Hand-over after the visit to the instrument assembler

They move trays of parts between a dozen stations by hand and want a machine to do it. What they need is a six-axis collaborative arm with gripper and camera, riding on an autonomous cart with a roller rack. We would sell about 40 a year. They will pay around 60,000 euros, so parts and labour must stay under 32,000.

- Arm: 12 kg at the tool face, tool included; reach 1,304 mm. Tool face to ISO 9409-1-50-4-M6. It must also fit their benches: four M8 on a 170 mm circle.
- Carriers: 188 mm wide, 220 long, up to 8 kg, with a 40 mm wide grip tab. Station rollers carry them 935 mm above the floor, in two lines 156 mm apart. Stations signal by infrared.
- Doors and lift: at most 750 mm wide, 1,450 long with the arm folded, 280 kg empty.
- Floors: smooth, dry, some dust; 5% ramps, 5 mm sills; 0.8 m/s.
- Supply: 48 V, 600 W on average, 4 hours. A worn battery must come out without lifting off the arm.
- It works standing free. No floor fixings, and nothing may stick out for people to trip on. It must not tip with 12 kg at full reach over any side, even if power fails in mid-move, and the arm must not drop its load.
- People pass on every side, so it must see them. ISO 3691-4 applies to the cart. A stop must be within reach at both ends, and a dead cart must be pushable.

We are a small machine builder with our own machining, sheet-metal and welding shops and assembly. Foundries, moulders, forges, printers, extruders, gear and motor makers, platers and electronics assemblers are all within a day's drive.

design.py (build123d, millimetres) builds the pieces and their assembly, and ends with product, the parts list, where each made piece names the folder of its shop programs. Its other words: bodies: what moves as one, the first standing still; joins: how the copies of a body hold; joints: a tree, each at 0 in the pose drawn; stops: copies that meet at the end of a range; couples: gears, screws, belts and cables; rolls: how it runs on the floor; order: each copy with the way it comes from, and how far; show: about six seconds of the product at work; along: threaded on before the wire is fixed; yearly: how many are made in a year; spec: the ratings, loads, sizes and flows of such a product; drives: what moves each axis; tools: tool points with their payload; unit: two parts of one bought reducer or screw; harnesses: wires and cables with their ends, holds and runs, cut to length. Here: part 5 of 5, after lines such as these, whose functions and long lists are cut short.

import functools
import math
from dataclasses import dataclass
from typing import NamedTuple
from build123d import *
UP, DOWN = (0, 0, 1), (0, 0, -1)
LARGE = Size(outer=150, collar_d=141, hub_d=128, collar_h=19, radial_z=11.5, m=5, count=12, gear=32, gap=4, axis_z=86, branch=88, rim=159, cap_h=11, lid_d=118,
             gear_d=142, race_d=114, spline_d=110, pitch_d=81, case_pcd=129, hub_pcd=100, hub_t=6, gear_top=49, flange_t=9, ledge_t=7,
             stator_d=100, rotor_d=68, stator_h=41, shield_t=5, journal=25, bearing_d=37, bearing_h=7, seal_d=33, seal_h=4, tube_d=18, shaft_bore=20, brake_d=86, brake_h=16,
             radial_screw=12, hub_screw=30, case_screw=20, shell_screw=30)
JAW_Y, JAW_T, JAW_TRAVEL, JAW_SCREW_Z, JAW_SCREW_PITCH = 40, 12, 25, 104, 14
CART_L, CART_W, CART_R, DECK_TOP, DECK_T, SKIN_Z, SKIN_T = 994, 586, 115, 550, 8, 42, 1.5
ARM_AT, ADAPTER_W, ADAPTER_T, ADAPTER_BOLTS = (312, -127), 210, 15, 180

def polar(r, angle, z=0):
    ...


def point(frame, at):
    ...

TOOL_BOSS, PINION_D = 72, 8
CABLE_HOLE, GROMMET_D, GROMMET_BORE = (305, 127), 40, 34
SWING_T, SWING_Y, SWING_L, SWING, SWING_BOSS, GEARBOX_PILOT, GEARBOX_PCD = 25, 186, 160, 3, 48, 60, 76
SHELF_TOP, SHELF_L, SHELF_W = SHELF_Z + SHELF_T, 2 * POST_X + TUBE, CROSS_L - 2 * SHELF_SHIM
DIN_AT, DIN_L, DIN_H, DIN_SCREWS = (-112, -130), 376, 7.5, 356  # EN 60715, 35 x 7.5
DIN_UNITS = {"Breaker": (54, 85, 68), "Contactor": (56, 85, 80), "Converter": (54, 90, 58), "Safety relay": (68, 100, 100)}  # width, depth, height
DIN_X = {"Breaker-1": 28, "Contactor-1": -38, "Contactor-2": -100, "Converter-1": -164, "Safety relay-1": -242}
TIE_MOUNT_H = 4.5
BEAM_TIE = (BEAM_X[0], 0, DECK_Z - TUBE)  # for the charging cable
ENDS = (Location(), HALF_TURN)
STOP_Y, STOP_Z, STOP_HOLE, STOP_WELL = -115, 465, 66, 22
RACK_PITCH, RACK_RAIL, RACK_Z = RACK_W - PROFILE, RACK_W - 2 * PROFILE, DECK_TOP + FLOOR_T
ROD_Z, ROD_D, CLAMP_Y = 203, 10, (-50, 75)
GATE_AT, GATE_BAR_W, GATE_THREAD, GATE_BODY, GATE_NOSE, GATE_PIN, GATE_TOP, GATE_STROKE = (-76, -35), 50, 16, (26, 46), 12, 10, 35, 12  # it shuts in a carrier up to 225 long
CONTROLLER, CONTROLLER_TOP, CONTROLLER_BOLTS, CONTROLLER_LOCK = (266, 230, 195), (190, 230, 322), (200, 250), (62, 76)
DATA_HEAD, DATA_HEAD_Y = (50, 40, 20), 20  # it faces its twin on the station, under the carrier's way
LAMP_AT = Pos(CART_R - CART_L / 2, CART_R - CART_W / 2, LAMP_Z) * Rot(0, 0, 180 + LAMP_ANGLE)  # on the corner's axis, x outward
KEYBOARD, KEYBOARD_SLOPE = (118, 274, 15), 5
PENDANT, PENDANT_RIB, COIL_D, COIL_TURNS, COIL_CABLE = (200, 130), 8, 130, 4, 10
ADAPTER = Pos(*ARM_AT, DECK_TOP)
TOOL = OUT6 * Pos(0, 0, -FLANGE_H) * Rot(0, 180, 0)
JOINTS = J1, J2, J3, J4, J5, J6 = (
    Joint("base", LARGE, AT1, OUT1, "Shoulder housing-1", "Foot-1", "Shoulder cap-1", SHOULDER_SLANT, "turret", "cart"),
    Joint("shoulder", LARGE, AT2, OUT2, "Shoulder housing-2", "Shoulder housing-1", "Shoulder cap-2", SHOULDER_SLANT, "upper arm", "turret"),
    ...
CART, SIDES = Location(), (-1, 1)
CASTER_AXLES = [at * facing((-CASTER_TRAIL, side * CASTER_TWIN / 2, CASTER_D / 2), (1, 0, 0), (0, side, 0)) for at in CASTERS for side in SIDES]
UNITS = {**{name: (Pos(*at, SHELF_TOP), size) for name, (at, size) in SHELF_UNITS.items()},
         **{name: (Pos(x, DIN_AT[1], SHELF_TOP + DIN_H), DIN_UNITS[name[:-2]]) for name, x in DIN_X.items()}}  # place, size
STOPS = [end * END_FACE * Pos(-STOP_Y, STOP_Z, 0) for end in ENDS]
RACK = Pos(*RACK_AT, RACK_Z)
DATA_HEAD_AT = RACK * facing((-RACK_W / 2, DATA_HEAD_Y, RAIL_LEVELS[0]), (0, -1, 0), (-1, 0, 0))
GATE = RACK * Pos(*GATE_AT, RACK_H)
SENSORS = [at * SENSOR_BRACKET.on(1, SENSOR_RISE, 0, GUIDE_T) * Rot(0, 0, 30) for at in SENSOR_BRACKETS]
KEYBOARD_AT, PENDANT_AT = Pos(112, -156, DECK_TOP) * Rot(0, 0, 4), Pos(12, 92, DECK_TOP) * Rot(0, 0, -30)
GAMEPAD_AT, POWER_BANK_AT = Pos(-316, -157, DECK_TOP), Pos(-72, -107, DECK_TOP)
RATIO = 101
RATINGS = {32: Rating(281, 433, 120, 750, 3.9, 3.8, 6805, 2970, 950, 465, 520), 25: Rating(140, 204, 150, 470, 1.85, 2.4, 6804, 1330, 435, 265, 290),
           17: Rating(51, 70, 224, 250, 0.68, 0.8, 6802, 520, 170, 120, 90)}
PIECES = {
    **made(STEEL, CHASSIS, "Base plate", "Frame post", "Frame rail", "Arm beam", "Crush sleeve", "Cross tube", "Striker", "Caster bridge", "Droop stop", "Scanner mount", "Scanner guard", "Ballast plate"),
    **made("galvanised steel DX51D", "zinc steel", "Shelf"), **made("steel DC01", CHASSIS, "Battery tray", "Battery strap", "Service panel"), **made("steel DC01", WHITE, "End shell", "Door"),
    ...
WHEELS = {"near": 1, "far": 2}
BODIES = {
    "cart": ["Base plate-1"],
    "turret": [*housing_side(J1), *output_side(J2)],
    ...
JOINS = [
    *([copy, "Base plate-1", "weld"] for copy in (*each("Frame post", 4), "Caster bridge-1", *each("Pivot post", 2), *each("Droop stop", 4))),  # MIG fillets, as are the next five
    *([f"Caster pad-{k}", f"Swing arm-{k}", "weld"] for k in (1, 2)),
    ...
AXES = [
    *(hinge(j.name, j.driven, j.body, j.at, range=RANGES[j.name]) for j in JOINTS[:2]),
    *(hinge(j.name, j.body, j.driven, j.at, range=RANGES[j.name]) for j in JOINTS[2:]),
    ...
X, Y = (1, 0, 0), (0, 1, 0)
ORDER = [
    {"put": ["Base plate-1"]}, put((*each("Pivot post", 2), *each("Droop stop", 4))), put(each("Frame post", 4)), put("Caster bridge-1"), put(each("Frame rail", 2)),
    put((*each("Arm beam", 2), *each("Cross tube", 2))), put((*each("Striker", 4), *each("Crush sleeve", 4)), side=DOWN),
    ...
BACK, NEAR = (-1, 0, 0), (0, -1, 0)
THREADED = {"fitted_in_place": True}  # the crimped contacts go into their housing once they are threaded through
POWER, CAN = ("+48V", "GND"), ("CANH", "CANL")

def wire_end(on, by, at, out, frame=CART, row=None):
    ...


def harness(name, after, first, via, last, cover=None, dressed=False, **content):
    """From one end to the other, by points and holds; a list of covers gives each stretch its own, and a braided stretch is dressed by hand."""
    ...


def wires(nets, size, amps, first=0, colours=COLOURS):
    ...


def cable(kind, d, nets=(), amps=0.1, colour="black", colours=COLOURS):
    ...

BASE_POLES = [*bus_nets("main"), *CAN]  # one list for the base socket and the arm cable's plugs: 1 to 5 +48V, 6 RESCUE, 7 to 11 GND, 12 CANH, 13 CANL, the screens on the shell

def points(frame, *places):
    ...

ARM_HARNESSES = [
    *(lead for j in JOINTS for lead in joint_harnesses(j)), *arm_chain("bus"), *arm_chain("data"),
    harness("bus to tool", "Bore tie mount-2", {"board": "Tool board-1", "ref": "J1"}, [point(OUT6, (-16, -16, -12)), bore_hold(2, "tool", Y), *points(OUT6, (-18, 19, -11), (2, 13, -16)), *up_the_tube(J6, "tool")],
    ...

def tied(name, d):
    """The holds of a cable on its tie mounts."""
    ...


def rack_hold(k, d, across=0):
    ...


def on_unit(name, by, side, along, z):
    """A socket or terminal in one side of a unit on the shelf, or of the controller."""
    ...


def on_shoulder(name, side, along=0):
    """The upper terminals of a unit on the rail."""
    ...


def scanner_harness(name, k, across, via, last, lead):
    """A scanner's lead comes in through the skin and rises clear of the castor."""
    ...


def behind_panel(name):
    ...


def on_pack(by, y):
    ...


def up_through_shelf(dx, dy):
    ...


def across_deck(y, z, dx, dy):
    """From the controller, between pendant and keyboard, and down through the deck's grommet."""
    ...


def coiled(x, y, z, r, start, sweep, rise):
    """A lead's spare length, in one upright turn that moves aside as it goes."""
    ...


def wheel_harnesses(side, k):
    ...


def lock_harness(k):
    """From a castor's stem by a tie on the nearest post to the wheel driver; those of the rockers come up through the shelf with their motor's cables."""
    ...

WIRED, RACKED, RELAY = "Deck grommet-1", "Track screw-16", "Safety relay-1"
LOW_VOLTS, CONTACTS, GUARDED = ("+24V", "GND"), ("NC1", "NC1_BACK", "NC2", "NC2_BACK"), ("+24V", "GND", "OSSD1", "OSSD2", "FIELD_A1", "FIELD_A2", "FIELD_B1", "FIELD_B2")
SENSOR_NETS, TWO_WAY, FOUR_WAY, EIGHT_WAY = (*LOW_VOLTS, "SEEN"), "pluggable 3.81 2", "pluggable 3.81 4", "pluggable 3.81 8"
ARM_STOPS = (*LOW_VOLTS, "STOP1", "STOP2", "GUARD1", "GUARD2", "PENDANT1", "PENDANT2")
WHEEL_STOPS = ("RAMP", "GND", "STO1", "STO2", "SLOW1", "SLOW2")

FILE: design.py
CART_HARNESSES = [
    harness("pack", "Strap screw-2", on_pack("SB50", -130), up_through_shelf(-5, -4), on_unit("Breaker-1", "ferrule", Y, -8, 35), wires=wires(POWER, "6 mm2 flex", 28)),
    harness("pack data", "Strap screw-2", on_pack("M8 3", -80), up_through_shelf(9, -6), on_unit("Computer-1", "pluggable 3.81 3", BACK, 78, 40), cables=cable("3x0.14 screened cable", 4, (*CAN, "GND"))),
    harness("key", "Strap screw-2", behind_panel("Key switch"), [*tied("key", 3.8), (60, -8, SHELF_TOP + 24), *up_through_shelf(4, 10)[::-1]], on_pack("M8 4", -50), cables=cable("2x0.25 cable", 3.8, ("KEY", "KEY_BACK"))),
    harness("charging", WIRED, behind_panel("Charge socket"), [{"tie": "Beam tie mount-1", "at": (*BEAM_TIE[:2], BEAM_TIE[2] - TIE_MOUNT_H - 5.9), "along": BACK}], on_shoulder("Breaker-1", Y),
            cables=cable("2x6 cable", 11.5, POWER, 20)),
    harness("contactor feed", WIRED, on_unit("Breaker-1", "ferrule", NEAR, -12, 40), [(-16, -205, 320)], on_unit("Contactor-1", "ferrule", NEAR, -10, 40), wires=wires(POWER, "6 mm2 flex", 25)),
    harness("contactor link", WIRED, on_shoulder("Contactor-1", Y), [(-69, DIN_AT[1], 392)], on_shoulder("Contactor-2", NEAR), wires=wires(POWER, "6 mm2 flex", 25)),
    harness("converter feed", WIRED, on_unit("Breaker-1", "ferrule", NEAR, 14, 40), [(18, -218, 320), (-139, -218, 316)], on_unit("Converter-1", "ferrule", NEAR, 0, 34), wires=wires(POWER, "6 mm2 flex", 3)),
    harness("wheel supply", WIRED, on_unit("Contactor-2", "ferrule", Y, 12, 25), [], on_unit("Wheel driver-1", "XT90", NEAR, -58, 26), wires=wires(POWER, "6 mm2 flex", 17)),
    harness("chopper", WIRED, on_unit("Wheel driver-1", "ferrule", X, -10, 26), [], on_unit("Brake chopper-1", "ferrule", BACK, 0, 26), wires=wires(POWER, "6 mm2 flex", 5)),
    harness("relay supply", WIRED, on_unit("Converter-1", TWO_WAY, Y, -12, 30), [(-197, -52, 310)], on_unit(RELAY, TWO_WAY, Y, 24, 30), wires=wires(LOW_VOLTS, "0.75 mm2", 3.5)),
    harness("computer supply", WIRED, on_unit("Converter-1", TWO_WAY, Y, 12, 10), tied("computer supply", 5.4), on_unit("Computer-1", TWO_WAY, BACK, 58, 12), cables=cable("2x0.75 cable", 5.4, LOW_VOLTS, 1.5)),
    *(harness(f"contactor {k} control", WIRED, wire_end(RELAY, FOUR_WAY, (x, 0, UNITS[RELAY][1][2]), UP, UNITS[RELAY][0], Y), [((DIN_X[RELAY] + DIN_X[f"Contactor-{k}"]) / 2, DIN_AT[1], z)],
              wire_end(f"Contactor-{k}", FOUR_WAY, (-x, 0, DIN_UNITS["Contactor"][2]), UP, UNITS[f"Contactor-{k}"][0], Y),
              cables=cable("4x0.34 cable", 5, (f"COIL{k}", "GND", f"MIRROR{k}", f"MIRROR{k}_BACK"), 0.3)) for k, x, z in ((1, -18, 450), (2, 18, 425))),
    harness("wheel bus", WIRED, on_unit("Computer-1", "pluggable 3.81 3", Y, -50, 35), [], on_unit("Wheel driver-1", "pluggable 3.81 3", NEAR, 60, 30), cables=cable("3x0.14 screened cable", 4, (*CAN, "GND"))),
    harness("wheel stop", WIRED, on_unit(RELAY, "pluggable 3.81 6", Y, 17, 52), [(-170, 30, 325)], on_unit("Wheel driver-1", "pluggable 3.81 6", BACK, -32, 22), cables=cable("6x0.25 cable", 5.4, WHEEL_STOPS)),
    *(harness(f"stop {k + 1}", WIRED, wire_end(f"Stop button-{k + 1}", "lead", (0, 0, -STOP_WELL - 40), DOWN, STOPS[k]), via, on_unit(RELAY, FOUR_WAY, side, along, z), cables=cable("4x0.34 cable", 5, CONTACTS, colour="grey"))
      for k, (via, side, along, z) in enumerate((([], BACK, 15, 70), ([(365, 80, 420), *tied("stop 2", 5)], Y, -2, 30)))),
    harness("reset", WIRED, behind_panel("Reset button"), tied("reset", 3.8), on_unit(RELAY, TWO_WAY, Y, -24, 10), cables=cable("2x0.25 cable", 3.8, ("RESET", "RESET_BACK"))),
    scanner_harness("scanner 1", 1, 4.5, [(-385, -185, 305)], on_unit(RELAY, EIGHT_WAY, BACK, -20, 42) | THREADED, cable("8x0.25 cable", 6, GUARDED, 0.2)),
    scanner_harness("scanner 2", 2, 4.5, [(385, 110, 275), *tied("scanner 2", 6)], on_unit(RELAY, EIGHT_WAY, Y, 14, 10) | THREADED, cable("8x0.25 cable", 6, GUARDED, 0.2)),
    scanner_harness("scan data 1", 1, -4.5, [(-345, -90, 285), *tied("scan data 1", 5.5)], on_unit("Computer-1", "RJ45", Y, -20, 35), cable("Cat6", 5.5, colour="green")),
    scanner_harness("scan data 2", 2, -4.5, [(400, 40, 262)], on_unit("Computer-1", "RJ45", X, 60, 22), cable("Cat6", 5.5, colour="green")),
    *(harness(f"lamp {k + 1}", WIRED, wire_end(f"Status lamp-{k + 1}", "lead", (CART_R - 16, 0, 0), BACK, ENDS[k] * LAMP_AT), [point(ENDS[k], (-390, -205, 440)), *tied(f"lamp {k + 1}", 3.8)],
              on_unit("Computer-1", TWO_WAY, side, along, z), cables=cable("2x0.25 cable", 3.8, LOW_VOLTS, 0.05))
      for k, (side, along, z) in enumerate(((BACK, -78, 12), (Y, 52, 35)))),
    *(lead for side, k in WHEELS.items() for lead in wheel_harnesses(side, k)), *map(lock_harness, range(1, 5)),
    harness("brake supply", WIRED, on_unit("Converter-1", TWO_WAY, Y, 12, 32), [(-120, 50, 315)], on_unit("Wheel driver-1", TWO_WAY, BACK, -8, 22), cables=cable("2x0.75 cable", 5.4, LOW_VOLTS, 1)),
    harness("release", WIRED, behind_panel("Release switch"), tied("release", 3.8), on_unit("Wheel driver-1", TWO_WAY, X, -40, 14), cables=cable("2x0.25 cable", 3.8, ("FREE", "FREE_BACK"))),
    harness("controller supply", RACKED, on_unit("Controller-1", "XT90", X, -92, 68), [*across_deck(8, DECK_TOP + 22, -6, 7), (240, 130, 460), (60, 50, 430)], on_unit("Contactor-2", "ferrule", Y, -10, 50),
            cables=cable("2x6 cable", 11.5, POWER, 25)),
    harness("controller stops", RACKED, on_unit("Controller-1", EIGHT_WAY, NEAR, 15, 260),
            [*points(RACK, (40, -162, 266), (100, -166, 294), (142, -165, 309), (165, -165, 285)), rack_hold(3, 7.5), *points(RACK, (164, -160, 70), (195, -128, 12)),
             *across_deck(-3, DECK_TOP + 22, 5, -9), (262, 80, 445), (-120, 0, 410)], on_unit(RELAY, EIGHT_WAY, Y, 0, 74), cables=cable("8x0.5 cable", 7.5, ARM_STOPS, 2, "grey")),
    harness("arm cable", RACKED, on_unit("Controller-1", "M23 17", X, -94, 40), [*across_deck(3, DECK_TOP + 9, 8, 4), (CABLE_HOLE[0] + 10, 90, 430), (ARM_AT[0], -40, 385)],
            wire_end("Base socket-1", "M23 17", (0, 0, -20), DOWN, ADAPTER), cables=cable("13x0.75 screened hybrid cable, CAN as a twisted pair in its own screen", 11.5, BASE_POLES, 5)),
    harness("gate lead", RACKED, wire_end("Gate solenoid-1", "lead", (0, 0, -GATE_BODY[1]), DOWN, GATE), [],
            wire_end("Controller-1", TWO_WAY, (GATE_AT[0], GATE_AT[1] - 30, CONTROLLER[2]), UP, RACK, Y), cables=cable("2x0.25 cable", 3.8, ("GATE", "GND"), 0.35)),
    harness("network", RACKED, on_unit("Controller-1", "RJ45", X, -100, 14), [*across_deck(-9, DECK_TOP + 4, -6, -8), (265, 60, 455)],
            wire_end("Computer-1", "RJ45", (45, 60, UNITS["Computer-1"][1][2]), UP, UNITS["Computer-1"][0]), cables=cable("Cat6", 5.5, colour="blue")),
    *(harness(f"sensor {k + 1}", RACKED, wire_end(f"Sensor-{k + 1}", "lead", (0, 0, 34), UP, SENSORS[k]), [*points(RACK, *loop), rack_hold(2, 3.5, 1.8 - 3.6 * k), *points(RACK, (x - 8, -160, 322), (x, -150, 272))],
              on_unit("Controller-1", "pluggable 3.81 3", NEAR, x, 260), dressed=True, cables=cable("3x0.14 cable", 3.5, SENSOR_NETS, 0.03))
      for k, (x, loop) in enumerate(((105, [(-175, -170, 402), (-128, -184, 364), (-55, -174, 343)]), (88, [(-42, -166, 405), *coiled(-13, -170, 374, 28, 190, 390, -14), (-5, -180, 338)])))),
    harness("station lead", RACKED, on_unit("Controller-1", FOUR_WAY, NEAR, -40, 260),
            [*points(RACK, (-48, -160, 264), (-112, -163, 310), (-136, -178, 352), (-160, -160, 350)), rack_hold(1, 4.5), *points(RACK, (-182, -62, 305), (-172, -10, 235)),
             {"tie": "Rack rod-1", "at": point(RACK, (-(RACK_PITCH + ROD_D) / 2 - 2.4, 42, ROD_Z)), "along": Y},
             *points(RACK, (-172, 60, 202), (-212, 60, 199), (-252, 60, 226), *coiled(-238, 60, 269, 29, 185, -300, 6), *coiled(-238, 66, 269, 29, -140, -110, 4)[::3], (-205, 74, 316), (-174, 70, 324))],
            wire_end("Data head-1", "lead", (-DATA_HEAD[0] / 2, -22, DATA_HEAD[2] / 2), BACK, DATA_HEAD_AT), dressed=True, cables=cable("4x0.25 cable", 4.5, (*LOW_VOLTS, "READY", "DONE"))),
    harness("pendant lead", "Pendant lead-1", on_unit("Controller-1", "M12 8", X, 0, 12), [], wire_end("Pendant lead-1", "lead", polar(COIL_D / 2 + 8, 205, 1.4 * COIL_CABLE), polar(1, 205), PENDANT_AT),
            cables=cable("8x0.25 cable", COIL_CABLE, amps=0.5)),
    harness("keyboard lead", "Power bank-1", wire_end("Power bank-1", "lead", (0, -54, 10), NEAR, POWER_BANK_AT), [(-30, -186, DECK_TOP + 6)],
            wire_end("Keyboard base-1", "USB-C", (8 - KEYBOARD[0] / 2, -38, 9.5), BACK, KEYBOARD_AT, Y), cables=cable("USB cable", 3.5, amps=1.5)),
]
HARNESSES = [*ARM_HARNESSES, *CART_HARNESSES]

product = {
    "name": "Collaborative arm, 12 kg, on an autonomous cart",
    "yearly": 40,
    "pieces": PIECES,
    "bodies": BODIES,
    "joins": JOINS,
    "joints": AXES,
    "stops": [*({"joint": f"{side} swing", "at": sign * (3 - 2 * k) * SWING, "between": [f"Swing arm-{k}", f"Droop stop-{k + 1 + sign}"]} for side, k in WHEELS.items() for sign in SIDES),
              *({"joint": "grip", "at": at, "between": ["Gripper jaw-1", "Gripper head-1"]} for at in (0, JAW_TRAVEL)),
              *({"joint": "gate", "at": at, "between": ["Gate pin-1", "Gate solenoid-1"]} for at in (0, GATE_STROKE))],
    "couples": [*({"follows": f"{j.name} rotor", "drive": j.name, "ratio": -RATIO if j.size is LARGE else RATIO, "between": [j.one("Wave generator"), j.one("Flexspline" if j.size is LARGE else "Circular spline")], "unit": True}
                  for j in JOINTS),
                {"follows": "gripper pinion", "drive": "grip", "ratio": -math.degrees(2 / PINION_D), "between": ["Gripper pinion-1", "Gripper jaw-1"], "unit": True},
                {"follows": "second jaw", "drive": "gripper pinion", "ratio": -math.radians(PINION_D / 2), "between": ["Gripper jaw-2", "Gripper pinion-1"], "unit": True}],
    "rolls": {"along": X, "wheels": [*([f"{side} wheel", f"Drive wheel-{k}"] for side, k in WHEELS.items()), *([f"caster wheel {k + 1}", f"Caster wheel-{k + 1}"] for k in range(len(CASTER_AXLES)))]},
    # The controller's load curve keeps the shoulder's lasting torque under 281 N m (12 kg at full reach with its centre at the flange, less reach for a longer tool), and it never stops the shoulder
    # harder than its brake does: 384 N m. The cart docks straight, and then stands on its castors' outer wheels with 609 N m against tipping sideways. A brake stop from full speed, with the
    # side force at the shoulder, tips it with 515 N m at 45 degrees of elevation and 545 at 60; at 80 degrees 585 N m act, but only briefly.
    # Toward the rack only 340 N m hold it, on the rockers' pivots, until the rockers can be locked to the frame; the model has no such lock yet.
    # Locked castors and tyres hold 450 N m of the base's torque at a friction of 0.6, against its light brake's 202. The controller stops the base with 200 N m, in 0.4 s from full speed.
    "drives": [*({"joint": j.name, "by": [j.one("Stator"), j.one("Rotor")], "rated": RATINGS[j.size.gear].rated, "peak": RATINGS[j.size.gear].peak, "speed": RATINGS[j.size.gear].speed, "brake": True}
                 for j in JOINTS),
               {"joint": "grip", "by": ["Gripper head-1", "Gripper jaw-1"], "rated": 140, "peak": 140, "speed": 50, "brake": True},
               {"joint": "gate", "by": ["Gate solenoid-1", "Gate pin-1"], "rated": 5, "peak": 5, "speed": 100},
               *({"joint": f"{side} wheel", "by": [f"Wheel motor-{k}", f"Wheel shaft-{k}"], "rated": 24, "peak": 60, "speed": 573, "brake": True} for side, k in WHEELS.items())],
    "tools": [{"on": "Tool flange-1", "at": point(TOOL, (0, 0, 0)), "payload_kg": 12}],
    "harnesses": HARNESSES,
    "order": ORDER,
    "show": [{"move": {"roll": -250}, "seconds": 1},
             {"move": {"base": 1, "shoulder": -23, "elbow": 23, "wrist 1": 77, "wrist 2": 3, "wrist 3": 5}, "seconds": 0.9},
             {"move": {"shoulder": -24, "elbow": 10, "wrist 1": 62, "gate": GATE_STROKE}, "seconds": 0.5},
             {"move": {"grip": 20}, "seconds": 0.4},
             {"move": {"shoulder": -23, "elbow": 23, "wrist 1": 77}, "seconds": 0.5},
             {"move": {"base": 114, "elbow": 18, "wrist 1": 72, "wrist 2": 40, "wrist 3": -78}, "seconds": 1.4},
             {"move": {"shoulder": -30, "elbow": -4, "wrist 1": 43, "wrist 2": 3}, "seconds": 0.7},
             {"move": {"grip": 0, "gate": 0}, "seconds": 0.4},
             {"move": {"base": 0, "shoulder": 0, "elbow": 0, "wrist 1": 0, "wrist 2": 0, "wrist 3": 0}, "seconds": 1.5}],
    # The mass is an estimate of the whole as drawn, with three ballast plates; once it is weighed, plates are added or left out to keep it.
    "spec": {"grams": 267000, "volts": 48, "watts": 600, "run_hours": 4, "mates": [["Tool flange-1", "PCD 50"], ["Foot-1", "PCD 170"]]},
}
